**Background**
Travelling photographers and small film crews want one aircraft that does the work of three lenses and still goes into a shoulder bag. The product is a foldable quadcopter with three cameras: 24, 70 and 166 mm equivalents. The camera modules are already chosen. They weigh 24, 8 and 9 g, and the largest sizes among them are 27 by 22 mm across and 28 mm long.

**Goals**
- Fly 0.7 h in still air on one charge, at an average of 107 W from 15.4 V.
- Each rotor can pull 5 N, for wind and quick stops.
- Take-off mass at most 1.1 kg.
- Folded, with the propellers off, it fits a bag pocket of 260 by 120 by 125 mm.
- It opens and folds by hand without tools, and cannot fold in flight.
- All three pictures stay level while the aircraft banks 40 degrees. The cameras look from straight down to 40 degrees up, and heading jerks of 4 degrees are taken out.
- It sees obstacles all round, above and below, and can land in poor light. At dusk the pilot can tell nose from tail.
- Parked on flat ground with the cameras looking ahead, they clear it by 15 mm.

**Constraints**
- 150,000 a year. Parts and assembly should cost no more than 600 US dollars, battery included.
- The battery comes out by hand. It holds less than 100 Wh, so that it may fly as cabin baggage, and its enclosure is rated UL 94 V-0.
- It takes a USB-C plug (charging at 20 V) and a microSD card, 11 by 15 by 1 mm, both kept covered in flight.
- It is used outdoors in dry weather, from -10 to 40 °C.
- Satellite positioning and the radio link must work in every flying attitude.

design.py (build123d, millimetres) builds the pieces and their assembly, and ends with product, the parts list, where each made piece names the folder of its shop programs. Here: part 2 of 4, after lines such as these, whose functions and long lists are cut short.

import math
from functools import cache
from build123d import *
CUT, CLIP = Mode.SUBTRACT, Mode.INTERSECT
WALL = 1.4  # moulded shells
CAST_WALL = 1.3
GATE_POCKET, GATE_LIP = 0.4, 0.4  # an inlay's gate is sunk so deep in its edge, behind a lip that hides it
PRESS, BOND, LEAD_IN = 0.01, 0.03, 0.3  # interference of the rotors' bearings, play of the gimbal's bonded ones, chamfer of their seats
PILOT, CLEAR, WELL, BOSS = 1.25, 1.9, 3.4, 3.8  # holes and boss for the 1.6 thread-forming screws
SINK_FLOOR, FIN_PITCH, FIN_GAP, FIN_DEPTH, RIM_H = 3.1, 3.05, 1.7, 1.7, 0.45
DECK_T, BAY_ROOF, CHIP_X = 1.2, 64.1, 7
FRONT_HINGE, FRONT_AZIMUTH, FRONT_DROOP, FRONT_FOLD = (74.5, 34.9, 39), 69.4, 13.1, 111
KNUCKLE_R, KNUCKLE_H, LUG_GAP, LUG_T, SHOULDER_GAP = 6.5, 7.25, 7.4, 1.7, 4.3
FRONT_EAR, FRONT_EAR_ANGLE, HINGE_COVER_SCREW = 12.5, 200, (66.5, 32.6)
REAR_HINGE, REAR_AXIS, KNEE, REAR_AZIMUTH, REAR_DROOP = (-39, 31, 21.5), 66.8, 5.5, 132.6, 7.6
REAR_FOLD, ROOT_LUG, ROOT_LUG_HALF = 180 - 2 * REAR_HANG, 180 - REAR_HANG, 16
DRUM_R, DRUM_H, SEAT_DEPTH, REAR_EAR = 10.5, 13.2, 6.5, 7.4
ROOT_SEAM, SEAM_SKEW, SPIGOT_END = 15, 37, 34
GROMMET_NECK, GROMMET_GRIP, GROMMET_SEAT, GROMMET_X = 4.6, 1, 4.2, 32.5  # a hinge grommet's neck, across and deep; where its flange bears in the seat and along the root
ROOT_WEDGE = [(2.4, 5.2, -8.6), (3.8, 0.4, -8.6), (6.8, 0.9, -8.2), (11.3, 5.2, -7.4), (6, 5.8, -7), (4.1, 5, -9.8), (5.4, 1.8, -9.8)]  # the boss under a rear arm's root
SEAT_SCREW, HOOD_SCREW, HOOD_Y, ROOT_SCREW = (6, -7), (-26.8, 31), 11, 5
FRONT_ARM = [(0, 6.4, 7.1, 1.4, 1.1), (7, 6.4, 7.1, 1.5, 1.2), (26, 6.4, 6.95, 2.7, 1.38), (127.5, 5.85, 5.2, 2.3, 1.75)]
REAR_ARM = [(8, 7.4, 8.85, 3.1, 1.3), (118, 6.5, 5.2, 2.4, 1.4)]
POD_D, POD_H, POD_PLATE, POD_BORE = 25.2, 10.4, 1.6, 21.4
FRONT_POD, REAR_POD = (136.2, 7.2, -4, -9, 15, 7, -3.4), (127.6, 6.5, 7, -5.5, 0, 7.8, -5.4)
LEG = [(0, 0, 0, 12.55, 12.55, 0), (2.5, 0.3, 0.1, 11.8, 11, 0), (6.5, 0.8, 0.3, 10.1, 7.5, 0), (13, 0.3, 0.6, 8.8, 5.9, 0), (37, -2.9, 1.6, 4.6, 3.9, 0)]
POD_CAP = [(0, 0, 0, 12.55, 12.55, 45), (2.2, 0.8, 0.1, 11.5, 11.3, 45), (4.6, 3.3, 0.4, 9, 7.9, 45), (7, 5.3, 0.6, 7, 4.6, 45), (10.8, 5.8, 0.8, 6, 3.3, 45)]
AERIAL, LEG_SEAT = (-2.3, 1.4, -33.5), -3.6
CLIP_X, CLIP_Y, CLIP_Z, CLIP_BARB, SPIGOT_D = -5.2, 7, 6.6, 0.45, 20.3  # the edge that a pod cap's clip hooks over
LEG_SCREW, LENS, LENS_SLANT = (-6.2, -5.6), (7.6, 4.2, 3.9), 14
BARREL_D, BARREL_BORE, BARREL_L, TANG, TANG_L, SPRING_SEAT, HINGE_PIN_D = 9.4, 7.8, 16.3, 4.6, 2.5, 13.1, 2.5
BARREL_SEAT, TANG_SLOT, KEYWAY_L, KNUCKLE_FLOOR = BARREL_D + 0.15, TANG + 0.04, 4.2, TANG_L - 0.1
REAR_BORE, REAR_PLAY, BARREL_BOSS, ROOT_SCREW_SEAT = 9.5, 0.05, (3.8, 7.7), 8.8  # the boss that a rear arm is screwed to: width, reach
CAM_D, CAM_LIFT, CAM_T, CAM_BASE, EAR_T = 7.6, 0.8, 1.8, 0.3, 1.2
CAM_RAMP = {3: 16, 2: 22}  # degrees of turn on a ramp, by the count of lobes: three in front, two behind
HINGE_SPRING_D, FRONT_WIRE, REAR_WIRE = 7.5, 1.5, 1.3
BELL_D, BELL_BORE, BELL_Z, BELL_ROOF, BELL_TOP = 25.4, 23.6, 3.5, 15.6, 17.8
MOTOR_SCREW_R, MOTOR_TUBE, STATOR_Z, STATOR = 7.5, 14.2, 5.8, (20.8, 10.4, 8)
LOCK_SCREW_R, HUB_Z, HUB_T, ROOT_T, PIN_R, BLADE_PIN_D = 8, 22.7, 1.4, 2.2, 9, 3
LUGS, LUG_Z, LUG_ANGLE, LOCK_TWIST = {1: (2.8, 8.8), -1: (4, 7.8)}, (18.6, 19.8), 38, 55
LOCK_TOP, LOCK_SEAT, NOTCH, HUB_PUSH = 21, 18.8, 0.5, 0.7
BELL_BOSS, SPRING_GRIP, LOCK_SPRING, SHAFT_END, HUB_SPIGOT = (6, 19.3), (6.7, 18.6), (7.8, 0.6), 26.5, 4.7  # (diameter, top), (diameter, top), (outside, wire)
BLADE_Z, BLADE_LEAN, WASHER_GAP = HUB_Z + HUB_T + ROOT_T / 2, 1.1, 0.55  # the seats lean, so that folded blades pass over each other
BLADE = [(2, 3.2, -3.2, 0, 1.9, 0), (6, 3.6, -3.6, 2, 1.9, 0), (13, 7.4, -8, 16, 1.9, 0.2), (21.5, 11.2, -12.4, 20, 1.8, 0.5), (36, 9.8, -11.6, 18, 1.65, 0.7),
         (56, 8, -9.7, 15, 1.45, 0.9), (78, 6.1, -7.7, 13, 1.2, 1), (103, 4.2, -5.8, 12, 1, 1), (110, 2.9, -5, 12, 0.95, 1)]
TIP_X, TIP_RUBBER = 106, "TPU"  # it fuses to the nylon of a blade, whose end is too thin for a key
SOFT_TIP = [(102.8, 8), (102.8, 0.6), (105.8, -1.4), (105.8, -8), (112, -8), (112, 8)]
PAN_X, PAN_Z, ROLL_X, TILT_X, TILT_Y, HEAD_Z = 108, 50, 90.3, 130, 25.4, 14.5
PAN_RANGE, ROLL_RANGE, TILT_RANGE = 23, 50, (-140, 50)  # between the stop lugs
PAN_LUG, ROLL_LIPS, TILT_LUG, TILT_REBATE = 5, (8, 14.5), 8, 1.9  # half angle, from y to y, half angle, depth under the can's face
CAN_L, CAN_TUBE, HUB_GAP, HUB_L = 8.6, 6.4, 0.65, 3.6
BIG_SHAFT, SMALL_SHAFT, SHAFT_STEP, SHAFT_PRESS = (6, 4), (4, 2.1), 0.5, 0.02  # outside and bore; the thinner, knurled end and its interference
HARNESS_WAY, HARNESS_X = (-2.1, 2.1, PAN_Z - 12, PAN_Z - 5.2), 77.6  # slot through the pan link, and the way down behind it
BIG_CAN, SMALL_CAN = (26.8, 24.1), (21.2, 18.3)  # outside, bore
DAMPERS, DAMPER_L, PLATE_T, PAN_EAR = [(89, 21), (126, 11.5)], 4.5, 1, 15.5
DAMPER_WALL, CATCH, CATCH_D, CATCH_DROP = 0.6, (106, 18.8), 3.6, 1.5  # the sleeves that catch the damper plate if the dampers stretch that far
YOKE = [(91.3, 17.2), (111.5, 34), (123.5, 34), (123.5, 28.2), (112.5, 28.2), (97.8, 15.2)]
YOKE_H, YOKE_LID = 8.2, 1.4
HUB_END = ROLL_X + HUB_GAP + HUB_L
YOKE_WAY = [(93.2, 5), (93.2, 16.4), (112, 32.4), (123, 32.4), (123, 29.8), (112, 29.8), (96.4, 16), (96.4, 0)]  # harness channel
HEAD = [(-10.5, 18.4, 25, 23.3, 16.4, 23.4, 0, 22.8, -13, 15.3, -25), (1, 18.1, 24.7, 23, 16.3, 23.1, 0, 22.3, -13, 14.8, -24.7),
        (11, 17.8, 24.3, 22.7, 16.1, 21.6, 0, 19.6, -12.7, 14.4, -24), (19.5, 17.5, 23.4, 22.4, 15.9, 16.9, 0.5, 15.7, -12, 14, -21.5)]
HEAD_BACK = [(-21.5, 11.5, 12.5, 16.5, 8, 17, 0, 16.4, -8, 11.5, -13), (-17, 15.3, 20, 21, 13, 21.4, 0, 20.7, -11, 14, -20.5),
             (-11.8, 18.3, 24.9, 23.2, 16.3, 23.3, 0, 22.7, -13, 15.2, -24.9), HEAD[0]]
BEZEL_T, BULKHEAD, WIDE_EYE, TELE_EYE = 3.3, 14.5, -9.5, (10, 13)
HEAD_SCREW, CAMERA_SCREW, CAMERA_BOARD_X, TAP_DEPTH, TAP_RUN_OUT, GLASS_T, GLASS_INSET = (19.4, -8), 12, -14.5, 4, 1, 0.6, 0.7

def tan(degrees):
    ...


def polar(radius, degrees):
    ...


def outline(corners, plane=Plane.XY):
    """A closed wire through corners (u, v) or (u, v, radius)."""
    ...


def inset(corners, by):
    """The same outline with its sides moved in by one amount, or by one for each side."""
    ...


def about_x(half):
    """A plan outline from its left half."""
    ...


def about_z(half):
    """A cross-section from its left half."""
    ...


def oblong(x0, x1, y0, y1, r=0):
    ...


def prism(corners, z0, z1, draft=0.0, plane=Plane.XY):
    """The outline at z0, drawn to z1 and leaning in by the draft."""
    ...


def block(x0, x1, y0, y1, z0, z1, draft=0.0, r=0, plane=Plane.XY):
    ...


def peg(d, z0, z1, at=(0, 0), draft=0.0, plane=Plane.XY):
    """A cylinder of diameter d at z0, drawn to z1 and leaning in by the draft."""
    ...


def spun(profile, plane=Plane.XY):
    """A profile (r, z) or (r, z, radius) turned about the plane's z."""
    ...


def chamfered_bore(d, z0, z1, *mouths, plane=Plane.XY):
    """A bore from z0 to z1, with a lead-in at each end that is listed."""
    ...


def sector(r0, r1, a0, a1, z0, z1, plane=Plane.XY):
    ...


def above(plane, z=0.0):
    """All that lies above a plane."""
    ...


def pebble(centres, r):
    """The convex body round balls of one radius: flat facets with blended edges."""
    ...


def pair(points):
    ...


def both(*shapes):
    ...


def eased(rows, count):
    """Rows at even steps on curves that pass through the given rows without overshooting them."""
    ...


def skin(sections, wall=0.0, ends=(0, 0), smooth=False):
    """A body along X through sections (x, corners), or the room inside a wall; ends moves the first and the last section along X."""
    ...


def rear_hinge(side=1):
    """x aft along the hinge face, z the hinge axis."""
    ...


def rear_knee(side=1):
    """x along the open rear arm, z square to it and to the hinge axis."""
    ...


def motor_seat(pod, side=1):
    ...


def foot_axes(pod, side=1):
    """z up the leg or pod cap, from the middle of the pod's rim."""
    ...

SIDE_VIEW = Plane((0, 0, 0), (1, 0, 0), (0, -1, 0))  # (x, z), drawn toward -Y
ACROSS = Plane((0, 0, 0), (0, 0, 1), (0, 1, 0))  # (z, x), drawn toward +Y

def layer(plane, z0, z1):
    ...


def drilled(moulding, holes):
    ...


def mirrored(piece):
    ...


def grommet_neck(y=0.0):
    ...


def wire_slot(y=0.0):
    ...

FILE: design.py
def drum_plane():
    """The rear hinge in the arm's axes: z the hinge axis, y square to the root's parting."""
    axis = rear_knee().to_local_coords(rear_knee().origin + rear_hinge().z_dir)
    return Plane(axis * -KNEE, Vector(0, 0, 1).cross(axis), axis)


def arm_section(half_width, half_height, chamfer):
    w, h, c, r = half_width, half_height, chamfer, min(chamfer, 1.6)
    return about_z([(0, h), (w - c, h - 0.08, r), (w - 0.1, h - c * 1.15, r), (w, 0), (w - 0.1, c * 0.85 - h, r), (w - c * 0.85, 0.08 - h, r), (0, -h)])


def tube(rows, share=0.0, ends=(0, 0)):
    """An arm's outside, or the room within a share of its wall."""
    return skin([(x, inset(arm_section(w, h, c), t * share) if share else arm_section(w, h, c)) for x, w, h, c, t in rows], ends=ends)


def root_seam():
    """z toward the motor."""
    return Plane((ROOT_SEAM, 0, 0), (0, 0, 1), (*polar(1, -SEAM_SKEW), 0))


def rear_row(x, more=0.0):
    (x0, *a), (x1, *b) = REAR_ARM
    w, h, c, t = (p + (q - p) * (x - x0) / (x1 - x0) for p, q in zip(a, b))
    return x, w, h, c, t + more


def root_body(wall=0.0):
    drum = spun([(0, 0.15 - wall), (DRUM_R - wall, 0.15 - wall), (DRUM_R - wall, 6.6 - wall / 2, 5), (5.4 - wall / 2, DRUM_H - wall, 3), (0, DRUM_H - wall)], drum_plane())
    stub = tube([(-1, 6.8, 8.9, 3.9, WALL), rear_row(REAR_ARM[0][0]), rear_row(SPIGOT_END)], wall / WALL)
    return drum.fuse((stub & above(drum_plane(), 0.15 + wall)) - above(root_seam(), -1.3 * bool(wall)))


def root_spigot(wall=0.0):
    return tube([rear_row(REAR_ARM[0][0] - 1, 0.04 + wall), rear_row(SPIGOT_END + wall, 0.04 + wall)], 1) & above(root_seam(), -1 - wall)


ROOT_GROMMET = Plane.YZ.offset(GROMMET_X)


@cache
def rear_root():
    """Drum and stub of the left rear arm, before it is split into its two halves."""
    drum, (wide, reach) = drum_plane(), BARREL_BOSS
    tang, screw_at = BARREL_L - SEAT_DEPTH - TANG_L, drum.origin + drum.z_dir * ROOT_SCREW
    with BuildPart() as root:
        add([root_body(), root_spigot(), pebble(ROOT_WEDGE, 0.4)])
        add([root_body(WALL), root_spigot(1.1)], mode=CUT)
        ribs = [block(-12, -5, -12, 12, 0.15, 0.15 + WALL, plane=drum), block(-6.1, 3, -12, 12, 3, 4.2, plane=drum), block(-7.5, 6.1, -12, 12, tang - 0.3, tang + TANG_L, plane=drum),
                peg(6.4, -4, -12, screw_at)]
        add([rib & root_body(WALL / 2) for rib in ribs])
        add([block(GROMMET_X - GROMMET_GRIP, GROMMET_X, -8, 8, 0, z, -0.6) & root_spigot(0.55) for z in (8, -8)])  # bulkhead for the grommet
        add(prism(grommet_neck(), 1, -2, plane=ROOT_GROMMET), mode=CUT)
        add([peg(REAR_BORE, 0, tang + 0.05, plane=drum), peg(BARREL_SEAT, 0, tang + TANG_L + 0.1, plane=drum) & block(-9, 9, -TANG_SLOT / 2, TANG_SLOT / 2, 0, 20, plane=drum),
             peg(5.2, 0, DRUM_H - 1, plane=drum)], mode=CUT)
        add(block(-wide / 2 - 0.05, wide / 2 + 0.05, -reach, reach, 0, ROOT_SCREW + wide / 2 + 0.1, plane=drum) - above(Plane.XY), mode=CUT)  # keyway for the barrel's boss
        add(sector(4, DRUM_R - 0.15, 180 - ROOT_LUG_HALF, 180 + ROOT_LUG_HALF, -1.3, 1, drum) & block(-12, -5.2, -9, 9, -2, 2, plane=drum))  # stop lug
        add([peg(WELL, -ROOT_SCREW_SEAT, -12, screw_at), peg(1.7, -3, -10, screw_at)], mode=CUT)
    return root.part


@cache
def make_left_rear_root():
    with BuildPart() as root:
        add(rear_root())
        split(bisect_by=Plane.XY, keep=Keep.TOP)
    return root.part


@cache
def make_left_root_cover():
    with BuildPart() as cover:
        add(rear_root())
        split(bisect_by=Plane.XY, keep=Keep.BOTTOM)
    return cover.part


def make_right_rear_root():
    return mirrored(make_left_rear_root())


def make_right_root_cover():
    return mirrored(make_left_root_cover())


def make_hinge_grommet():
    """Grips a rear arm's seven wires, one at each end of their service loop; z from under its flange"""
    with BuildPart() as grommet:
        add([prism(inset(grommet_neck(), -0.1), 0, -GROMMET_GRIP), prism(inset(wire_slot(), -0.1), 0, 0.8)])
        add(block(-1.65, 1.65, -0.9, 0.9, 1, -2, r=0.5), mode=CUT)
    return grommet.part


MOTOR_SCREWS = [polar(MOTOR_SCREW_R, angle) for angle in (0, 90, -90)]


def pod_body(pod):
    """The pod, and the arm's flare into it."""
    r, (x, w, h, c, t) = POD_D / 2, (FRONT_ARM if pod is FRONT_POD else REAR_ARM)[-1]
    flare = tube([(x - 8, w - 0.15, h - 0.2, c, t), (x - 4.5, w + 0.35, h - 0.1, c, t), (x - 1.5, w + 1.6, h - 0.1, c, t), (x + 1.5, w + 3.6, h - 0.1, c, t)])
    return [peg(POD_D, 0, -POD_H, plane=motor_seat(pod)), flare]


def pod_room(pod, wall=0.0):
    return peg(POD_BORE + 2 * wall, -12, 12, motor_seat(pod).offset(-POD_H / 2).origin, 1) - above(motor_seat(pod), wall - POD_PLATE)


def pod_wire_hole(pod):
    x, y, z = motor_seat(pod).from_local_coords((-8.4, 0, -POD_PLATE / 2))
    return block(x - 1.7, x + 1.7, y - 2.6, y + 2.6, z - 3, 12, r=1.2)


def pod_openings(pod):
    """Motor seat and rim, with the holes for the motor's pilot, screws and wires."""
    seat = motor_seat(pod)
    spot = lambda u, v: seat.from_local_coords((u, v, -POD_PLATE / 2))
    return [peg(POD_D + 0.8, 0, 12, plane=seat), peg(POD_D + 0.8, -POD_H, -20, plane=seat), peg(10, -5, 12, spot(0, 0)), pod_wire_hole(pod), *[peg(2.5, 0, 12, spot(*at)) for at in MOTOR_SCREWS]]


def arm_core(rows, share=1.0):
    """The long core, drawn out at the root; in a front arm it leaves a thick floor for the barrel's tang."""
    if rows is REAR_ARM:
        return tube(rows, share, (-2, 1))
    return tube(rows, share, (-9, 1)) & above(Plane(Pos(0, 0, share * KNUCKLE_FLOOR - KNUCKLE_H) * Rot(0, -0.5, 0)))


def wire_window():
    return block(-3, 3, -9, 11, 4, 9, r=1, plane=ACROSS)


def root_line():
    """The seam that crosses the underside of a front arm, and climbs its leading side."""
    across, climb = prism([(13.6, -7), (14.3, -7), (32.3, 7), (31.6, 7)], -9, -3), block(14.4, 15.1, -7, -5, -3.5, 4.5)
    return across.fuse(climb) - tube([(7, 6.15, 6.85, 1.45, 0), (26, 6.15, 6.7, 2.6, 0), (40, 6.1, 6.45, 2.55, 0)])


def leg_screw_hole():
    """Mouth, direction, diameter and depth; it is drilled in a jig."""
    axes = foot_axes(FRONT_POD)
    return axes.from_local_coords((*LEG_SCREW, LEG_SCREW[0] * tan(FRONT_POD[4]))), axes.z_dir, PILOT, 5.2

@cache
def front_arm_moulding():
    pod, bump = FRONT_POD, [(103, 5), (104.5, 8.6, 1), (111, 8.6, 1), (114, 5)]
    with BuildPart() as arm:
        add([tube(FRONT_ARM), *pod_body(pod)])
        add(peg(2 * KNUCKLE_R + 0.1, -KNUCKLE_H, KNUCKLE_H))
        add([prism(bump, 0, z, 3) for z in (2.2, -2.2)])  # rests on the hull when folded
        add([arm_core(FRONT_ARM), block(-9, -2.4, -9, 9, KNUCKLE_FLOOR - KNUCKLE_H + 0.2, 5.6), pod_room(pod), wire_window(), root_line()], mode=CUT)
        add(peg(BOSS + 1, -8, 8, leg_screw_hole()[0] + Vector(-0.5, -0.2), -1) - above(motor_seat(pod), -0.5))
        add(pod_openings(pod), mode=CUT)
        add([peg(BARREL_SEAT, 0, 9), peg(BARREL_SEAT, -9, 0) & block(-9, 9, -TANG_SLOT / 2, TANG_SLOT / 2, -10, 0, plane=Plane(Rot(0, 0, BARREL_CLOCK)))], mode=CUT)
    return arm.part


def make_left_front_arm():
    return drilled(front_arm_moulding(), [leg_screw_hole()])


BARREL_CLOCK = FRONT_EAR_ANGLE - 180 + (120 - FRONT_FOLD) / 2


def make_right_front_arm():
    return mirrored(make_left_front_arm())


def over_clips(half, inward, outward):
    """An upright column at each of the two edges that the pod cap's clips hook over."""
    edges = [(side, foot_axes(REAR_POD).from_local_coords((side * CLIP_X, side * CLIP_Y, CLIP_Z))) for side in (1, -1)]
    return [block(p.X - half, p.X + half, p.Y - side * inward, p.Y + side * outward, -10, 14) for side, p in edges]


def clip_windows(grow=0.0):
    """They pass through the motor's plate, so that the mould can form the ledges."""
    return [column & above(foot_axes(REAR_POD), CLIP_Z - grow) for column in over_clips(1.9 + grow, 0.3 + grow, 1.4 + grow)]


@cache
def make_left_rear_arm():
    pod = REAR_POD
    with BuildPart() as arm:
        add([tube(REAR_ARM) & above(root_seam()), *pod_body(pod)])
        add([prism([(101, -5), (103, -7.6, 1.5), (109, -7.4, 1.5), (112, -4.7)], 0, y, 4, SIDE_VIEW) for y in (2.5, -2.5)])  # scuff pad
        add([arm_core(REAR_ARM), pod_room(pod), *pod_openings(pod)], mode=CUT)
        add([column & peg(POD_D - 1.6, CLIP_Z - WALL, POD_H - 0.8, plane=foot_axes(pod)) for column in over_clips(1.7, 0, 5)])  # ledges
        add(clip_windows(), mode=CUT)
    return arm.part


def make_right_rear_arm():
    return mirrored(make_left_rear_arm())


def foot_rim(pod):
    return Plane(Rot(0, -pod[4], 0))


@cache
def foot_body(pod, wall=0.0):
    """A leg or pod cap: ovals that hang under the pod's rim."""
    rim, rows, wires, lean = foot_rim(pod), eased(LEG if pod is FRONT_POD else POD_CAP, 14), [], 1
    for k, (depth, x, y, a, b, twist) in enumerate(rows):
        p, q = rows[max(k - 1, 0)], rows[min(k + 1, len(rows) - 1)]
        along, across = (min(math.hypot(1, (q[i] - p[i]) / (q[0] - p[0])), 1.7) for i in (3, 4))
        u, v = a - wall * (lean := max(lean, along)), b - wall * across
        depth += (-0.3 - (wall - 0.3) * k / (len(rows) - 1)) * bool(wall)
        plane = Plane(Pos(x, y, -depth) * rim.location * Rot(0, 0, twist))
        oval = [plane.from_local_coords((u * math.cos(t * math.pi / 8), v * math.sin(t * math.pi / 8))) for t in range(16)]
        wires.append(Wire([Edge.make_spline(oval, periodic=True, parameters=list(range(17)))]))
    return Solid.make_loft(wires)


def lamp_axes(pod):
    """z out through the lens, from the lamp board; x up."""
    return Plane(Pos(pod[5], 0, pod[6]) * Rot(0, 1, 0) * Plane(Vector(), (0, 0, 1), (1, 0, 0)).location)


def lamp_window(pod):
    return block(-LENS[0] / 2, LENS[0] / 2, -LENS[1] / 2, LENS[1] / 2, -0.4, 9, -1.1, 1.5, lamp_axes(pod))


def lens_face(depth):
    return Plane(Pos(0, 0, depth) * Rot(0, -LENS_SLANT, 0))


def lamp_slot(pod):
    return prism([(-3.7, -2.35), (12, -2.6), (12, 2.6), (-3.7, 2.35)], -2, 0, plane=lamp_axes(pod))


def foot(pod, *bump):
    """The shell that legs and pod caps share, with the lamp's housing and two locating tongues."""
    with BuildPart() as shell:
        add(foot_body(pod))
        add(foot_body(pod, 1.25), mode=CUT)
        pad = prism([(-14, -3.7), (9, -3.3), (9, 3.3), (-14, 3.7)], 0, 9, plane=lamp_axes(pod)) & foot_body(pod, 0.6)
        add([housing - above(foot_rim(pod), -0.05) for housing in (pad, *bump)])
        x, y, z = foot_axes(pod).to_local_coords(motor_seat(pod).offset(-POD_H / 2).origin - Vector(0, 0, POD_H / 2))  # middle of the pod's bore
        for side in (1, -1):
            tongue = block(x - 2.6, x + 2.6, y + side * 8.7, y + side * 14, -8, 4)
            add([(tongue & foot_body(pod, 0.6)) - above(foot_rim(pod), -0.05), tongue & peg(SPIGOT_D, -8, 4, (x, y)) & layer(foot_rim(pod), -0.3, 1.3)])
        add([lamp_slot(pod), lamp_window(pod)], mode=CUT)
    return shell.part


@cache
def make_left_leg():
    pod, (x, y, z) = FRONT_POD, AERIAL
    with BuildPart() as leg:
        add(foot(pod))
        add(peg(5.4, 0, -14, LEG_SCREW, -1) & foot_body(pod, 0.6) - above(foot_rim(pod), 0))
        add(block(x - 6, x + 6, y - 1.7, y + 1.7, z + 3, -42) & foot_body(pod, 0.6))  # foot for the antenna
        add([peg(WELL, LEG_SEAT, -30, LEG_SCREW, -0.6), peg(CLEAR, -6, 0, LEG_SCREW), block(x - 2.05, x + 2.05, y - 0.53, y + 0.53, z, -20)], mode=CUT)
    return leg.part


def make_right_leg():
    return mirrored(make_left_leg())


@cache
def make_left_pod_cap():
    x, z = REAR_POD[5:]
    housing = prism(oblong(-5.2, 7, -3.25, 3.25, 2.2), 0.1, 6, 1, lamp_axes(REAR_POD)) - lamp_axes(REAR_POD) * above(lens_face(LENS[2] - 0.5))
    with BuildPart() as cap:
        add(foot(REAR_POD, housing))
        back, face, barb = CLIP_Y - 1.25, CLIP_Y - 0.3, CLIP_Y + CLIP_BARB
        hook = [(back, -8), (barb + 0.1, -8), (barb + 0.1, 0.3), (face, 0.3), (face, CLIP_Z - 0.25), (barb, CLIP_Z + 0.5), (barb, CLIP_Z + 0.7), (face, CLIP_Z + 1.9), (back, CLIP_Z + 1.9)]
        clip = prism(hook, CLIP_X - 1.2, CLIP_X + 1.2, plane=Plane.YZ)  # its 45 degree face lets go when the cap is prised
        add([each - (above(Plane.XY, -300.2) - foot_body(REAR_POD, 0.6)) for each in (clip, clip.rotate(Axis.Z, 180))])
    return cap.part


def make_right_pod_cap():
    return mirrored(make_left_pod_cap())


LENS_GATE = (LENS[0] / 2 - GATE_POCKET, 0, 1)  # the top of its pocket's floor


def make_lamp_lens():
    """z outward, from the lamp board."""
    high, wide, deep = LENS
    with BuildPart() as lens:
        with BuildSketch():
            RectangleRounded(high - 0.06, wide - 0.06, 1.5)
        extrude(amount=2 * deep)
        split(bisect_by=lens_face(deep), keep=Keep.BOTTOM)
        fillet(lens.faces().sort_by(Axis.Z)[-1].edges(), 0.6)
        with BuildSketch():
            RectangleRounded(high - 2.1, wide - 2.1, 0.5)
        extrude(amount=deep - 2, mode=CUT)
        x, y, z = LENS_GATE
        add(block(x, x + 1, y - 0.8, y + 0.8, z, -1), mode=CUT)
    return lens.part


# ---------------------------------------------------------------- hinge cartridge: z from the barrel's mouth

def hinge_barrel(outside):
    with BuildPart() as barrel:
        add(spun([(BARREL_BORE / 2, 0), (outside / 2, 0), (outside / 2, BARREL_L - 0.3), (outside / 2 - 0.3, BARREL_L), (HINGE_PIN_D / 2 + 0.05, BARREL_L),
                  (HINGE_PIN_D / 2 + 0.05, SPRING_SEAT), (BARREL_BORE / 2 - 0.05, SPRING_SEAT)]))
        add(both(block(-6, 6, TANG / 2, 6, BARREL_L - TANG_L, BARREL_L + 1)), mode=CUT)
        add(block(-6, 6, -1.03, 1.03, -1, KEYWAY_L), mode=CUT)  # keyways for the sliding cam
    return barrel.part


def make_hinge_barrel():
    return hinge_barrel(BARREL_D)


BARREL_SCREW = Plane((0, 0, SEAT_DEPTH + ROOT_SCREW), (1, 0, 0), (0, -1, 0))  # z out along the root's screw


def rear_barrel_blank():
    wide, reach = BARREL_BOSS
    with BuildPart() as barrel:
        add(hinge_barrel(REAR_BORE - REAR_PLAY))
        add(block(-wide / 2, wide / 2, -wide / 2, wide / 2, BARREL_BORE / 2 + 0.1, reach, plane=BARREL_SCREW))
    return barrel.part


def make_rear_barrel():
    """The arm's root is screwed tight onto its boss."""
    with BuildPart() as barrel:
        add(rear_barrel_blank())
        add(peg(1.6, 0, BARREL_BOSS[1] + 1, plane=BARREL_SCREW), mode=CUT)
    return barrel.part


def lobes(count, first, z0, way):
    """Face-cam lobes that stand on z0, the first of them centred on that angle."""
    crest, made = 180 / count - CAM_RAMP[count], []
    for k in range(count):
        stations = [(-crest / 2 - CAM_RAMP[count] * (1 - i / 3), CAM_LIFT * i / 3) for i in range(4)]
        stations += [(0, CAM_LIFT)] + [(-a, h) for a, h in stations[::-1]]
        planes = [Plane((0, 0, 0), (*polar(1, a), 0), (*polar(1, a - 90), 0)) for a in (first + 360 * k / count + a for a, h in stations)]
        made.append(Solid.make_loft([outline(oblong(2.1, CAM_D / 2 - 0.05, z0 - way * 0.3, z0 + way * h), p) for p, (a, h) in zip(planes, stations)], True))
    return made


def cam_rest(count, fold):
    """Height of the sliding cam's face with the arm at a stop: the lobes still stand on their ramps."""
    return CAM_BASE + CAM_LIFT + CAM_LIFT * (360 / count - fold) / 2 / CAM_RAMP[count] + 0.02


def fixed_cam(count, ear):
    with BuildPart() as cam:
        with BuildSketch(Plane.XY.offset(-0.05)):
            Circle(BARREL_D / 2)
            with Locations((ear / 2, 0)):
                SlotCenterToCenter(ear, 4.2)
            with Locations((ear, 0)):
                Circle(CLEAR / 2, mode=CUT)
        extrude(amount=-EAR_T)
        add([peg(CAM_D, -0.1, CAM_BASE), *lobes(count, 0, CAM_BASE, 1)])
        add([peg(HINGE_PIN_D + 0.1, -2, 2), peg(4.2, -2, -0.7)], mode=CUT)
    return cam.part


def sliding_cam(count):
    with BuildPart() as cam:
        Cylinder(CAM_D / 2, CAM_T, align=(Align.CENTER, Align.CENTER, Align.MIN))
        add(peg(BARREL_D - 0.3, 0, CAM_T) & block(-6, 6, -1, 1, 0, CAM_T))
        add(lobes(count, 0, 0, -1))
        add(peg(HINGE_PIN_D + 0.1, -2, 4), mode=CUT)
    return cam.part


def make_front_fixed_cam():
    return fixed_cam(3, FRONT_EAR)


def make_rear_fixed_cam():
    return fixed_cam(2, REAR_EAR)


def make_front_sliding_cam():
    return sliding_cam(3)


def make_rear_sliding_cam():
    return sliding_cam(2)


CLIP_GROOVE = (1.9, BARREL_L, BARREL_L + 0.55)


def hinge_pin_profile():
    r, end = HINGE_PIN_D / 2, BARREL_L + 2.1
    return [(0, -1.45), (1.85, -1.45), (2, -1.3), (2, -0.7), (r, -0.7), (r, end - 0.3), (r - 0.3, end), (0, end)]


def make_hinge_pin():
    groove, z0, z1 = CLIP_GROOVE
    with BuildPart() as pin:
        add(spun(hinge_pin_profile()))
        add(spun(oblong(groove / 2, HINGE_PIN_D, z0, z1)), mode=CUT)
    return pin.part


def ring(outside, bore, z0, z1):
    with BuildPart() as part:
        with BuildSketch(Plane.XY.offset(z0)):
            Circle(outside / 2)
            Circle(bore / 2, mode=CUT)
        extrude(amount=z1 - z0)
    return part.part


FRONT_SPRING_L = SPRING_SEAT - CAM_T - cam_rest(3, FRONT_FOLD)
REAR_SPRING_L = SPRING_SEAT - CAM_T - cam_rest(2, REAR_FOLD)


def make_front_hinge_spring():
    return ring(HINGE_SPRING_D, HINGE_SPRING_D - 2 * FRONT_WIRE, 0, FRONT_SPRING_L)


def make_rear_hinge_spring():
    return ring(HINGE_SPRING_D, HINGE_SPRING_D - 2 * REAR_WIRE, 0, REAR_SPRING_L)


# ---------------------------------------------------------------- rotor motor and propeller: z along the shaft, from the motor seat

LEAD_SLOT = oblong(-10.1, -7.1, -2.6, 2.6, 1.2)


def make_motor_base():
    with BuildPart() as base:
        add(spun([(0, 0), (POD_D / 2, 0), (POD_D / 2 - 0.1, 2.9), (POD_D / 2 - 1.3, 2.9), (POD_D / 2 - 1.45, 1.4, 0.5), (6.1, 1.4, 0.5), (5.9, STATOR_Z),
                  (STATOR[1] / 2 - 0.02, STATOR_Z), (STATOR[1] / 2 - 0.1, MOTOR_TUBE), (0, MOTOR_TUBE)]))
        add([peg(4.6, 1, 3.9, at, 3) for at in MOTOR_SCREWS])
        add([*[peg(2, -1, 5, at) for at in MOTOR_SCREWS], prism(LEAD_SLOT, -1, 2.5), chamfered_bore(ROTOR_BEARING[1] - PRESS, 0, MOTOR_TUBE, 0, MOTOR_TUBE)], mode=CUT)
    return base.part


def make_lead_grommet():
    """Grips the three phase leads where they leave the motor base"""
    with BuildPart() as grommet:
        add([prism(inset(LEAD_SLOT, -0.05), 0, 1.5), prism(inset(LEAD_SLOT, -0.35), 1.4, 2.3)])
        add(block(-9, -7.8, -1.75, 1.75, -1, 3, r=0.55), mode=CUT)
    return grommet.part


def stator_stack(outside, bore, z0, z1):
    """Twelve teeth on a ring."""
    with BuildPart() as stack:
        with BuildSketch(Plane.XY.offset(z0)):
            Circle(outside / 2)
            Circle(outside / 2 - 0.5, mode=CUT)
            with PolarLocations(outside / 2, 12, 15):
                Rectangle(2, outside / 18, mode=CUT)
            Circle(bore / 2 + 0.8)
            with PolarLocations((outside + bore) / 4, 12):
                Rectangle((outside - bore) / 2 - 0.5, outside / 16)
            Circle(bore / 2, mode=CUT)
        extrude(amount=z1 - z0)
    return stack.part


def windings(outside, bore, z0, z1, head):
    """A coil round each tooth, and the ring of links under them."""
    r0, r1, tooth = bore / 2 + 0.85, outside / 2 - 0.65, outside / 32
    with BuildPart() as coils:
        wide = r0 * tan(15) - 0.06
        coil = block(-wide, wide, z0 - head, z1 + head, r0, r1, r=min(wide, head) - 0.1, plane=Plane.YZ) - block(-tooth, tooth, z0, z1, 0, 20, plane=Plane.YZ)
        add([coil.rotate(Axis.Z, 30 * k) for k in range(12)])
        add(spun(oblong(r0 + 0.1, r0 + 0.7, z0 - head + 0.1, z0 - 0.1)))
    return coils.part


def magnet_ring(outside, bore, z0, z1):
    """Fourteen magnets in a steel band."""
    with BuildPart() as magnets:
        with BuildSketch(Plane.XY.offset(z0)):
            Circle(outside / 2)
            Circle(bore / 2, mode=CUT)
            with PolarLocations(bore / 2, 14):
                Rectangle((outside - bore) / 2, 0.7, mode=CUT)
        extrude(amount=z1 - z0)
    return magnets.part


def make_rotor_stator():
    return stator_stack(*STATOR[:2], STATOR_Z, STATOR_Z + STATOR[2])


def make_rotor_windings():
    return windings(*STATOR[:2], STATOR_Z, STATOR_Z + STATOR[2], 1.3)


def make_rotor_magnets():
    return magnet_ring(BELL_BORE - 0.04, STATOR[0] + 0.5, STATOR_Z - 0.5, STATOR_Z + STATOR[2] + 0.5)


ROTOR_BEARING, GIMBAL_BEARING, BIG_BEARING = (3, 8, 4, 9.5, 0.9), (4, 7, 2.5, 8.2, 0.6), (6, 10, 3, 11.2, 0.6)  # bore, outside, width, flange and its thickness


def outer_ring(bore, outside, width, flange, lip):
    """z from under the flange."""
    race = bore / 2 + (outside - bore) * 0.17
    with BuildPart() as outer:
        add(spun([(race, -lip), (flange / 2, -lip), (flange / 2, 0), (outside / 2, 0), (outside / 2, width - lip), (race, width - lip)]))
    return outer.part


def inner_ring(bore, outside, width, flange, lip):
    return ring(bore + (outside - bore) * 0.34 - 0.06, bore, -lip, width - lip)


BELL_GROOVES, BELL_VENTS = (4.6, 6, 14.9, 16.3), [polar(8.3, angle) for angle in (45, 135, 225, 315)]


def bell_profile():
    """The boss stops the hub's push; the step under it grips the lock spring's end coil."""
    r, (boss, top), (grip, step_z) = BELL_D / 2, BELL_BOSS, SPRING_GRIP
    grooves = [p for z in BELL_GROOVES for p in ((r, z - 0.3), (r - 0.3, z - 0.3), (r - 0.3, z + 0.3), (r, z + 0.3))]
    return [(BELL_BORE / 2, BELL_Z), (r, BELL_Z), *grooves, (r, BELL_TOP - 0.4), (r - 0.4, BELL_TOP), (grip / 2, BELL_TOP), (grip / 2, step_z), (boss / 2, top),
            (1.485, top), (1.485, BELL_ROOF), (BELL_BORE / 2, BELL_ROOF)]


def make_motor_bell():
    with BuildPart() as bell:
        add(spun(bell_profile()))
        add([*[peg(4.5, BELL_ROOF - 1, BELL_TOP + 1, at) for at in BELL_VENTS], *[peg(1.6, BELL_ROOF - 1, BELL_TOP + 1, (x, 0)) for x in (LOCK_SCREW_R, -LOCK_SCREW_R)]], mode=CUT)
    return bell.part


def motor_shaft_profile(stock=0.0):
    """Its end centres the propeller's hub."""
    r = ROTOR_BEARING[0] / 2 + stock
    return [(0, -1.8), (2, -1.8), (2.2, -1.6), (2.2, -0.9), (r, -0.9), (r, SHAFT_END - 0.3), (1.2, SHAFT_END), (0, SHAFT_END)]


def make_motor_shaft():
    with BuildPart() as shaft:
        add(spun(motor_shaft_profile()))
    return shaft.part


def lug_room(hand, angle, play, top):
    """Room for both lugs of a hub at that angle, from under the lock up to top."""
    wide, reach = LUGS[hand]
    return block(-reach - 0.3, reach + 0.3, -(wide + play) / 2, (wide + play) / 2, BELL_TOP - 1, top, r=0.4, plane=Plane(Rot(0, 0, hand * angle)))


def bayonet_tracks(hand):
    """Each lug drops through its window, runs under the lip up to a solid end wall, which the motor drives it with, and rises into its notch."""
    ends = sorted(hand * angle for angle in (LUG_ANGLE, LUG_ANGLE + LOCK_TWIST))
    runs = [sector(4, LUGS[hand][1] + 0.3, ends[0] + half, ends[1] + half, BELL_TOP - 1, LUG_Z[1] - NOTCH) for half in (0, 180)]
    return [*runs, lug_room(hand, LUG_ANGLE, 0.15, LUG_Z[1]), lug_room(hand, LUG_ANGLE + LOCK_TWIST, 0.5, LOCK_TOP + 1)]


def propeller_lock(hand):
    screws = [(LOCK_SCREW_R, 0), (-LOCK_SCREW_R, 0)]
    with BuildPart() as lock:
        add(peg(21.8, BELL_TOP, LOCK_TOP, draft=1))
        add([peg(11.2, LOCK_TOP, BELL_TOP - 1, draft=-0.5), *bayonet_tracks(hand)], mode=CUT)
        add([sector(6.8, 9.6, middle - 16, middle + 16, BELL_TOP - 1, LOCK_TOP + 1) for middle in (hand * 138, hand * 138 + 180)], mode=CUT)  # over the bell's vents
        add([hole for at in screws for hole in (peg(1.8, BELL_TOP - 1, LOCK_TOP, at), peg(WELL, LOCK_SEAT, LOCK_TOP + 1, at))], mode=CUT)
    return lock.part


def make_propeller_lock():
    return propeller_lock(1)


def make_clockwise_lock():
    return propeller_lock(-1)


def make_lock_spring():
    outside, wire = LOCK_SPRING
    return ring(outside, outside - 2 * wire, 0, HUB_Z - BELL_TOP)


def hub_plate(z0, z1):
    end = PIN_R + 4.2
    return prism([(end, -3.9, 3.8), (end, 3.9, 3.8), (0, 5.6, 20), (-end, 3.9, 3.8), (-end, -3.9, 3.8), (0, -5.6, 20)], z0, z1)


STRAP_Z = BLADE_Z + ROOT_T / 2 + WASHER_GAP
PINS = [(PIN_R, 0), (-PIN_R, 0)]


def blade_axes(number, hand=1):
    """x along the open blade, z its pivot."""
    return Plane(Rot(0, 0, 180 * (number - 1)) * Pos(PIN_R, 0, BLADE_Z) * Rot(hand * BLADE_LEAN, 0, 0))


def propeller_hub(hand):
    """A skirt with the two lugs, round a sleeve that is guided on the motor's shaft."""
    (wide, reach), sleeve_end = LUGS[hand], BELL_BOSS[1] + HUB_PUSH
    with BuildPart() as hub:
        add([hub_plate(HUB_Z, HUB_Z + HUB_T - 0.2), peg(10.9, HUB_Z + HUB_T - 0.4, LUG_Z[0], draft=1), peg(6, HUB_Z + 0.1, STRAP_Z, draft=1), peg(HUB_SPIGOT, STRAP_Z - 0.1, STRAP_Z + HUB_T)])
        add([peg(7, -ROOT_T / 2 - 0.01, -ROOT_T / 2 - 0.8, plane=blade_axes(number, hand)) for number in (1, 2)])  # blade seats
        add(block(-wide / 2, wide / 2, -reach, reach, *LUG_Z, r=0.6))
        add(peg(LOCK_SPRING[0] + 0.3, HUB_Z, BELL_TOP, draft=-1), mode=CUT)
        add(peg(BELL_BOSS[0], HUB_Z + 0.1, sleeve_end, draft=1))
        add([chamfered_bore(ROTOR_BEARING[0] + 0.06, sleeve_end, SHAFT_END + HUB_PUSH - 0.9, sleeve_end), *[peg(BLADE_PIN_D + 0.04, 21, 25, at) for at in PINS]], mode=CUT)
    return hub.part


def make_anticlockwise_hub():
    return propeller_hub(1)


def make_clockwise_hub():
    return propeller_hub(-1)


def make_hub_strap():
    with BuildPart() as strap:
        add(hub_plate(STRAP_Z, STRAP_Z + HUB_T))
        add([peg(HUB_SPIGOT + 0.2, 25, 30), *[peg(BLADE_PIN_D + 0.04, 25, 30, at) for at in PINS], *[peg(4.8, STRAP_Z + HUB_T - 0.4, 30, at) for at in PINS]], mode=CUT)
    return strap.part


RIVET_TAIL, RIVET_ROLL, RIVET_WASHER = (2.15, 1.4), (3.1, 0.4), (5, 2.2, 0.3)  # (outside, bore), (diameter, height) as set, ISO 7089 M2


def blade_pin_profile(tail):
    """The shoulder sets the squeeze of the felt and takes the force of rolling the hollow tail over its washer."""
    r, head, (neck, bore) = BLADE_PIN_D / 2, STRAP_Z + HUB_T - 0.4, RIVET_TAIL
    return [(0, HUB_Z), (bore / 2, HUB_Z - 0.3), *tail, (neck / 2, HUB_Z), (r, HUB_Z), (r, head), (2.35, head), (2.35, head + 0.55), (2.15, head + 0.75), (0, head + 0.75)]


def make_blade_pin():
    (neck, bore), (roll, high), under = RIVET_TAIL, RIVET_ROLL, HUB_Z - RIVET_WASHER[2]
    with BuildPart() as pin:
        add(spun(blade_pin_profile([(bore / 2, under - high), (roll / 2, under - high, 0.2), (roll / 2, under), (neck / 2, under)])))
    return pin.part


def camber(row, t):
    """A point (y, z) of a blade section's mean line: t is 0 at the leading edge and 1 at the trailing edge."""
    s, lead, trail, pitch, thick, rise = row
    y = lead + (trail - lead) * t
    return y, rise + y * tan(pitch) + 0.004 * (lead - trail) ** 1.6 * 4 * t * (1 - t) * min(pitch / 12, 1)


def blade_section(row):
    """A cambered aerofoil with lands on both edges."""
    plane, shares = Plane.YZ.offset(row[0]), (0, 0.08, 0.3, 0.6, 0.85, 1)
    halves = [0.4 + (row[4] / 2 - 0.4) * f for f in (0, 0.6, 1, 0.75, 0.3, 0)]
    upper, lower = ([plane.from_local_coords((camber(row, t)[0], camber(row, t)[1] + way * h)) for t, h in zip(shares, halves)] for way in (1, -1))
    return Wire([Edge.make_spline(upper, parameters=list(shares)), Edge.make_line(upper[-1], lower[-1]),
                 Edge.make_spline(lower[::-1], parameters=[1 - t for t in shares[::-1]]), Edge.make_line(lower[0], upper[0])])


@cache
def blade_body():
    return Solid.make_loft([blade_section(row) for row in eased(BLADE, 28)])


@cache
def make_anticlockwise_blade():
    """x outward from the pivot; the leading edge is toward +y."""
    with BuildPart() as blade:
        add(blade_body())
        add(prism(SOFT_TIP, -5, 5), mode=CUT)
        Cylinder(4.2, ROOT_T)
        Cylinder(BLADE_PIN_D / 2 + 0.06, ROOT_T, mode=CUT)
    return blade.part


def make_clockwise_blade():
    return mirrored(make_anticlockwise_blade())


@cache
def make_anticlockwise_tip():
    """The soft end that is moulded onto a blade; x from TIP_X."""
    with BuildPart() as tip:
        with Locations((-TIP_X, 0, 0)):
            add(blade_body() & prism(SOFT_TIP, -5, 5))
    return tip.part


def make_clockwise_tip():
    return mirrored(make_anticlockwise_tip())


# ---------------------------------------------------------------- gimbal: each motor's z runs from its can's face into the can

PAN = Plane(Pos(PAN_X, 0, PAN_Z) * Rot(0, 0, -125))
ROLL = Plane((ROLL_X, 0, HEAD_Z), (0, 0, 1), (-1, 0, 0))
TILT = {side: Plane((TILT_X, side * TILT_Y, HEAD_Z), (1, 0, 0), (0, side, 0)) for side in (1, -1)}
BIG_STATOR, SMALL_STATOR, GIMBAL_STACK = (19.6, 12.2), (14.6, 9.2), (3.2, 5.8)
BIG_STACK = (GIMBAL_STACK[0], 6.1)
BIG_SEAT, SMALL_SEAT, PLATE_Z = BIG_BEARING[1] + BOND, GIMBAL_BEARING[1] + BOND, PAN_Z + CAN_L
PAN_EARS = [(PAN_X + u, v) for u, v in (polar(PAN_EAR, angle) for angle in (180, 70, -70))]


def can_room(can, plane, tube=CAN_TUBE):
    """The hollow of a motor can round its bearing tube."""
    r = (BIG_STATOR if can is BIG_CAN else SMALL_STATOR)[1] / 2
    seat = [(r - 0.05, tube), (r - 0.02, GIMBAL_STACK[0]), (r + 0.5, GIMBAL_STACK[0])] if tube == CAN_TUBE else [(r + 0.45, tube)]
    return spun([(0, tube), *seat, (r + 0.6, CAST_WALL, 0.5), (can[1] / 2 - 0.15, CAST_WALL, 0.5), (can[1] / 2 + 0.05, CAN_L + 1), (0, CAN_L + 1)], plane)


def bearing_bore(seat, plane, mouths=(0, CAN_TUBE)):
    return chamfered_bore(seat, 0, CAN_TUBE, *mouths, plane=plane)


def hub(shaft, plane):
    """The next link's boss on a motor's shaft: it bears on the inner ring only."""
    return peg(shaft[0] + 1, -HUB_GAP, -2, plane=plane)


def hub_bore(shaft, plane):
    return peg(shaft[0] - SHAFT_STEP, 0, -HUB_GAP - HUB_L - 0.6, plane=plane)


def fan(r0, r1, a0, a1):
    """A plan outline round the pan axis, between two radii and two angles."""
    return [(PAN_X + u, v) for u, v in (polar(r0, a0), polar(r1, a0), polar(r1, a1), polar(r0, a1))]


def make_pan_can():
    stop = 180 + PAN_RANGE + PAN_LUG
    with BuildPart() as can:
        add(peg(BIG_CAN[0], CAN_L, 0, draft=1, plane=PAN))
        add([peg(5, PLATE_Z, PLATE_Z - 3.5, at, 2) for at in PAN_EARS])
        add(both(prism(fan(12.6, 16, stop, stop + 7), PAN_Z, PLATE_Z, -1.5)))  # stop ribs
        add([can_room(BIG_CAN, PAN), bearing_bore(BIG_SEAT, PAN), lead_notch(BIG_CAN, PAN), *[peg(1.6, PLATE_Z + 1, PLATE_Z - 5, at) for at in PAN_EARS]], mode=CUT)
    return can.part

DAMPER_PLATE = about_x([(130.3, 15.8, 3), (109, 24, 3), (97, 24, 4), (92, 26, 3), (84, 26, 3), (84, 16.5, 3), (88.5, 10, 3)])


def plate_holes():
    return [(d, at) for d, spots in ((3.6, pair(DAMPERS)), (1.8, PAN_EARS), (CATCH_D + 2, pair([CATCH])), (8, [(PAN_X, 0)])) for at in spots]


def make_damper_plate():
    with BuildPart() as plate:
        add(prism(DAMPER_PLATE, PLATE_Z, PLATE_Z + PLATE_T))
        add([peg(d, PLATE_Z - 1, PLATE_Z + 2, at) for d, at in plate_holes()], mode=CUT)
    return plate.part


def damper_hollow():
    """The room in a damper, which is stripped off its core."""
    w, end = DAMPER_WALL, DAMPER_L + DECK_T + 2
    return [(0, -3), (1.1, -3), (1.1, w), (2.2, w), (3.05, DAMPER_L / 2, 2 - w), (2.2, DAMPER_L - w), (1.1, DAMPER_L - w), (1.1, end), (0, end)]


def make_damper():
    """A hollow silicone ball with a neck and a head at each end; four carry the gimbal at about 30 Hz, under the rotors' 83. z from the top of the damper plate"""
    top = DAMPER_L + DECK_T
    with BuildPart() as damper:
        add(spun([(0, -2.2), (1.8, -2.2), (2.8, -PLATE_T), (1.8, -PLATE_T), (1.8, 0), (2.6, 0), (3.7, DAMPER_L / 2, 2), (2.6, DAMPER_L), (1.8, DAMPER_L), (1.8, top), (2.8, top), (1.8, top + 1.2), (0, top + 1.2)]))
        add(spun(damper_hollow()), mode=CUT)
    return damper.part


CATCH_L = BAY_ROOF - PLATE_Z + CATCH_DROP + 1


def make_catch_sleeve():
    """It hangs from the deck through a wide hole in the damper plate, and touches that only in a knock; z from under its flange"""
    r = CATCH_D / 2
    with BuildPart() as sleeve:
        add(spun([(CLEAR / 2, 0), (r + 2, 0), (r + 2, 1), (r + 0.1, 1, 0.3), (r, CATCH_L), (CLEAR / 2, CATCH_L)]))
    return sleeve.part


def roll_lug():
    """A wedge over the roll axis; the yoke's lips lie flat on its flanks at both ends of the range."""
    apex, half = HEAD_Z + YOKE_H / math.cos(math.radians(ROLL_RANGE)), 2.8
    return about_z([(0, apex), (half, apex + half * tan(ROLL_RANGE)), (half, apex + 5, 0.8)])


def make_pan_link():
    top = PAN_Z - 1
    with BuildPart() as link:
        add(peg(BIG_CAN[0], 0, CAN_L, draft=1, plane=ROLL))
        add(prism(about_z([(8, HEAD_Z + 8, 1), (8, top - 11, 6), (11.7, top - 4.2, 2), (11.7, top, 1)]), ROLL_X, ROLL_X - 6.5, 2, Plane.YZ))
        arm = prism(about_x([(PAN_X + 11.5, 10.6, 10.3), (ROLL_X - 0.5, 11.3)]), 40, 55)
        add(arm & prism([(ROLL_X - 1, top - 3.7), (PAN_X + 12, top - 3), (PAN_X + 12, top - 0.5), (ROLL_X - 1, top - 0.1)], -15, 15, plane=SIDE_VIEW))
        add([hub(BIG_SHAFT, PAN), prism(roll_lug(), ROLL_X - 0.1, YOKE_WAY[0][0] - 0.2, plane=Plane.YZ)])
        add(prism(inset(fan(13.8, 17.5, 180 - PAN_LUG, 180 + PAN_LUG), -1.5 * tan(1.5)), PAN_Z - 1.5, PAN_Z + 2.8, 1.5))  # stop lug, between the pan can's ribs
        add([can_room(BIG_CAN, ROLL), bearing_bore(BIG_SEAT, ROLL), hub_bore(BIG_SHAFT, PAN), lead_notch(BIG_CAN, ROLL), block(-6, 6, HEAD_Z + 14.6, top - 2, ROLL_X - 1.6, ROLL_X - 8, -3, 1, Plane.YZ)], mode=CUT)
        add(prism(oblong(*HARNESS_WAY, 1), ROLL_X - 3, ROLL_X + 0.1, plane=Plane.YZ), mode=CUT)
    return link.part


def make_harness_grommet():
    """z forward, from the pan link's face"""
    slot = oblong(*HARNESS_WAY, 1)
    with BuildPart() as grommet:
        add([prism(inset(slot, -0.05), 0, -1.7), prism(inset(slot, -0.45), -1.6, -2.4)])
        add(prism(inset(slot, 0.55), 1, -3), mode=CUT)
    return grommet.part


def ribbed_can(side):
    r = SMALL_CAN[0] / 2
    ribs = [p for z in (3.7, 5.4, 7.1) for p in ((r, z - 0.45), (r - 0.4, z - 0.25), (r - 0.4, z + 0.25), (r, z + 0.45))]
    return spun([(0, 0), (4.2, 0), (r - 0.9, 0.24), (r - 0.4, 0.7), (r - 0.4, 2), (r, 2.4), *ribs, (r, CAN_L), (0, CAN_L)], TILT[side])


def yoke_plan():
    return [(x, y, 0 if x > 120 else 2.5) for x, y in (*YOKE, *((x, -y) for x, y in YOKE[::-1]))]


def yoke_channel():
    return prism(about_x([(HUB_END, 0), (HUB_END, 3.4), *YOKE_WAY]), HEAD_Z - 2.1, HEAD_Z + 12, -1)


def roll_lips(grow=0.0):
    """The cross bar's rear wall rises through the cover here, to meet the roll lug."""
    return both(block(YOKE[0][0] + 0.17 - 9 * grow, YOKE_WAY[0][0] - 0.2 + grow, ROLL_LIPS[0] - grow, ROLL_LIPS[1] + grow, HEAD_Z + YOKE_H - YOKE_LID - 0.2, HEAD_Z + YOKE_H + grow))


def tail_slot():
    """The tilt sensor's tail lies in the can's wall, clear of the rotor."""
    return block(-SMALL_CAN[1] / 2 - 0.4, -7, -2.1, 2.1, CAST_WALL, CAN_L + 1, -1, plane=TILT[1])


def make_yoke():
    r = SMALL_CAN[0] / 2
    with BuildPart() as yoke:
        add([prism(yoke_plan(), HEAD_Z, HEAD_Z + z, 1.5) for z in (YOKE_H - YOKE_LID, -YOKE_H)])
        add([*[ribbed_can(side) for side in (1, -1)], hub(BIG_SHAFT, ROLL), *roll_lips()])
        add([block(-r - 0.3, -r + 1.6, -3, 3, 0.45, 3, plane=TILT[1]), sector(6.3, 8.8, 180 - TILT_LUG, 180 + TILT_LUG, 0.15 - TILT_REBATE, 0.5, TILT[-1])])  # web over the tail's slot, tilt lug
        add([can_room(SMALL_CAN, TILT[1]), can_room(SMALL_CAN, TILT[-1], 2.2), bearing_bore(SMALL_SEAT, TILT[1], [CAN_TUBE]), bearing_bore(SMALL_SEAT, TILT[-1], [])], mode=CUT)
        add([yoke_channel(), tail_slot(), hub_bore(BIG_SHAFT, ROLL)], mode=CUT)
    return yoke.part


def make_yoke_cover():
    top = HEAD_Z + YOKE_H
    with BuildPart() as cover:
        add(prism(inset(yoke_plan(), 0.18), top - YOKE_LID, top, 2))
        add([block(TILT_X - 8.3, 140, -40, 40, 0, 40), *roll_lips(0.1)], mode=CUT)
    return cover.part


def can_cap(can, hole):
    r, bore = can[0] / 2, can[1] / 2
    with BuildPart() as cap:
        add(spun([(hole, CAN_L + 0.1), (bore - 1, CAN_L + 0.1), (bore - 1, CAN_L - 0.3), (bore - 0.03, CAN_L - 0.3), (bore - 0.03, CAN_L), (r - 0.2, CAN_L), (r - 0.2, CAN_L + 0.7),
                  (r - 0.8, CAN_L + 1.2), (hole, CAN_L + 1.2)]))
    return cap.part


def make_roll_cap():
    return can_cap(BIG_CAN, 3)


def make_tilt_cap():
    return can_cap(SMALL_CAN, 0)


SHAFT_SHOULDER, PIVOT_SHOULDER = CAN_TUBE + GIMBAL_BEARING[4], GIMBAL_BEARING[2] - GIMBAL_BEARING[4]


def shaft_profile(shaft, shoulder):
    """The knurled end passes clear through the bearings and is pressed into the next link up to its step, which traps the inner rings under the collar."""
    r, bore, stub, collar, end = (shaft[0] - BOND) / 2, shaft[1] / 2, (shaft[0] - SHAFT_STEP + SHAFT_PRESS) / 2, shaft[0] / 2 + 0.5, -HUB_GAP - HUB_L
    return [(bore, end), (stub - 0.2, end), (stub, end + 0.4), (stub, -HUB_GAP), (r, -HUB_GAP), (r, shoulder), (collar, shoulder), (collar, shoulder + 1.2), (bore, shoulder + 1.2)]


def hollow_shaft(shaft, shoulder):
    with BuildPart() as part:
        add(spun(shaft_profile(shaft, shoulder)))
    return part.part


def make_gimbal_shaft():
    return hollow_shaft(BIG_SHAFT, SHAFT_SHOULDER)


def make_tilt_shaft():
    return hollow_shaft(SMALL_SHAFT, SHAFT_SHOULDER)


def make_tilt_pivot():
    return hollow_shaft(SMALL_SHAFT, PIVOT_SHOULDER)


def liner(shaft, shoulder):
    """A sleeve through a hollow shaft, which keeps the harness off the metal."""
    return ring(shaft[1] - 0.05, shaft[1] - 0.4, -HUB_GAP - HUB_L, shoulder + 1.2)


def rotor_cup(stator, shaft):
    r, seat = stator[0] / 2 + 0.2, shaft[0] / 2 + 0.475
    with BuildPart() as cup:
        add(spun([(seat, SHAFT_SHOULDER + 0.3), (r + 0.8, SHAFT_SHOULDER + 0.3), (r + 0.8, 2.8), (r + 1.3, 2.8), (r + 1.3, SHAFT_SHOULDER + 1.1), (seat, SHAFT_SHOULDER + 1.1)]))
        add(magnet_ring(2 * r + 1.8, 2 * r, 2.9, 6.2))
    return cup.part


BIG_TAIL, SMALL_TAIL = BIG_CAN[1] / 2 - 0.13, SMALL_CAN[1] / 2 + 0.3  # radii; both stay 0.45 or more from their rotors


def angle_sensor(can, stator, tail, r):
    """A flexible ring with two Hall sensors in quadrature, which also feeds the stator; its tail rises along the can's wall at that angle and radius."""
    with BuildPart() as sensor:
        add([spun(oblong(stator[1] / 2 + 1.2, can[1] / 2 - 0.63, CAST_WALL, CAST_WALL + 0.8)), sector(r - 1.5, r, tail - 10, tail + 10, CAST_WALL + 0.5, CAST_WALL + 0.8),
             sector(r - 0.15, r, tail - 10, tail + 10, CAST_WALL + 0.5, 7.6)])
    return sensor.part


def lead_notch(can, plane):
    """Where the motor's lead reaches the tail, on the can's +x side."""
    return block(can[1] / 2 - 1, can[0] / 2 + 2, -1.2, 1.2, 5, CAN_L + 1, -3, plane=plane)


def soft_section(x, *p):
    r = min(5, 1.8 + 0.33 * (HEAD[-1][0] - x))
    return x, about_z([(*p[0:2], r), (*p[2:4], r), (*p[4:6], 0), (*p[6:8], 4), (*p[8:10], r)])


@cache
def head(wall=0.0):
    return skin([soft_section(*row) for row in HEAD], wall, (-1, 1) if wall else (0, 0))


@cache
def head_back(wall=0.0):
    return skin([soft_section(*row) for row in HEAD_BACK], wall, (wall, 0.2) if wall else (0, 0))


def head_ribs():
    return [block(-26, 1, y - 0.75, y + 0.75, -30, -23.9, r=0.7) for y in (k * FIN_PITCH for k in range(-3, 4))]


def head_side(side):
    return Plane((0, side * TILT_Y, 0), (1, 0, 0), (0, side, 0))


def camera_casting():
    """x forward from the tilt axis."""
    with BuildPart() as housing:
        add(head())
        for side in (1, -1):
            add([peg(18.6, -1, -6.4, draft=-3, plane=head_side(side)), hub(SMALL_SHAFT, head_side(side))])
        down, up = TILT_LUG - 180 - TILT_RANGE[0], 180 - TILT_LUG - TILT_RANGE[1]  # the yoke's tilt lug runs in a rebate between the two ends of a raised arc
        add(sector(6, 9.25, down, up, -1.2, -0.4, head_side(-1)))
        add(sector(6, 10, up, down + 360, -TILT_REBATE, 0, head_side(-1)), mode=CUT)
        floor = prism([(-12, -22.9), (16, -22), (16, -30), (-12, -30)], -12, 12, plane=SIDE_VIEW) & block(-11, 11, -40, 0, -12, 16, -1.5, plane=Plane.YZ)
        add([head(CAST_WALL) - above(Plane.YZ, BULKHEAD) - floor, prism(inset(soft_section(*HEAD[-1])[1], CAST_WALL), HEAD[-1][0], BULKHEAD + CAST_WALL, 3, Plane.YZ)], mode=CUT)
        boss = block(HEAD_SCREW[0] - 2.1, 28, HEAD_SCREW[1] - 2.1, HEAD_SCREW[1] + 2.1, HEAD[0][0], BULKHEAD + 0.5, -1.2, 2, Plane.YZ)
        add(both(block(21.1, 25, -3, 3, HEAD[0][0], BULKHEAD + 0.5, -1.5, plane=Plane.YZ) & head(0.6), boss & head(0.6)))
        add([peg(d, 12, 17, at, plane=Plane.YZ) for d, at in ((17.1, (0, WIDE_EYE)), (13.1, TELE_EYE), (13.1, (-TELE_EYE[0], TELE_EYE[1])))], mode=CUT)
        add([*head_ribs(), prism(inset(bezel_outline(), GLASS_INSET - 0.08), HEAD[-1][0] - GLASS_T - 0.05, HEAD[-1][0] + 1, plane=Plane.YZ)], mode=CUT)  # rebate for the cover glass
    return housing.part


def tapped(x0, x1, at):
    """A blind M1.6 thread along X, with the drilled hole beyond it."""
    return [peg(1.6, x0, x1, at, plane=Plane.YZ), peg(PILOT, x0, x1 + math.copysign(TAP_RUN_OUT, x1 - x0), at, plane=Plane.YZ)]


def make_camera_housing():
    with BuildPart() as housing:
        add(camera_casting())
        add([*[hub_bore(SMALL_SHAFT, head_side(side)) for side in (1, -1)], *both(*tapped(HEAD[0][0], HEAD[0][0] + TAP_DEPTH, HEAD_SCREW))], mode=CUT)
    return housing.part


def make_camera_back():
    x = HEAD[0][0]
    with BuildPart() as back:
        add(head_back())
        add(head_back(CAST_WALL) - block(-30, 0, -11.5, 11.5, -30, -21.5), mode=CUT)
        add(both(peg(5.6, x, -22, HEAD_SCREW, -2, Plane.YZ) & head_back(0.6), peg(4, CAMERA_BOARD_X, -21, (CAMERA_SCREW, 0), -3, Plane.YZ)))
        add(both(peg(WELL + 0.1, x - 1.4, -24, HEAD_SCREW, -2, Plane.YZ), peg(CLEAR, x + 1, x - 2, HEAD_SCREW, plane=Plane.YZ), *tapped(CAMERA_BOARD_X, CAMERA_BOARD_X - TAP_DEPTH, (CAMERA_SCREW, 0))), mode=CUT)
        add(head_ribs(), mode=CUT)
    return back.part


def bezel_outline():
    x, *p = HEAD[-1]
    return about_z([(*p[0:2], 1.8), (*p[2:4], 1.8), (*p[4:6], 0), (*p[8:10], 1.8)])


def make_bezel():
    """Three five-sided windows."""
    x = HEAD[-1][0]
    tele = [(0.6, 21.9, 0.5), (16.7, 21.9, 1), (20.7, 15.8, 1), (15.9, 2.4, 0.6), (0.6, 7.6, 0.5)]
    wide = about_z([(0, 6.4, 1), (15.4, 1.1, 0.8), (13.1, -16.8, 1.2)])
    with BuildPart() as bezel:
        add(prism(bezel_outline(), x, x + BEZEL_T, 2, Plane.YZ))
        add([above(Plane((x + BEZEL_T, 0, 7), z_dir=lean)) for lean in ((1, 0.085, 0), (1, -0.085, 0), (1, 0, -0.06))], mode=CUT)
        add([prism(window, x - 0.1, x + BEZEL_T + 0.1, -2, Plane.YZ) for window in (tele, [(-y, z, r) for y, z, r in tele], wide)], mode=CUT)
    return bezel.part


def make_cover_glass():
    x = HEAD[-1][0]
    with BuildPart() as glass:
        add(prism(inset(bezel_outline(), GLASS_INSET), x - GLASS_T, x, plane=Plane.YZ))
    return glass.part


def lens_barrel(d, length, glass):
    """z out of the lens; a stepped hood round a domed front element."""
    r, g = d / 2, glass / 2
    return [(0, -length), (r, -length), (r, -0.4), (r - 0.4, 0), (r - 1.2, 0), (r - 1.6, -0.7), (g + 0.8, -0.7), (g + 0.5, -1.4), (g, -1.4), (g * 0.55, -0.5, g), (0, -0.5)]


def camera(d, glass, body, length):
    """z out of the lens; the shoulder that bears on the bulkhead lies at z = 0."""
    with BuildPart() as module:
        add(spun([(r, z + 3.6, *c) for r, z, *c in lens_barrel(d, 4, glass)]))
        add([peg(d + 2, 0, -length + 3), block(-body[0] / 2, body[0] / 2, -body[1] / 2, body[1] / 2, -length + 6, -length, r=1.5)])
    return module.part


def make_wide_camera():
    return camera(17, 9, (27, 22), 22)


def make_medium_camera():
    return camera(13, 8, (15, 15), 20)


def make_long_camera():
    return camera(13, 7, (14, 14), 24)
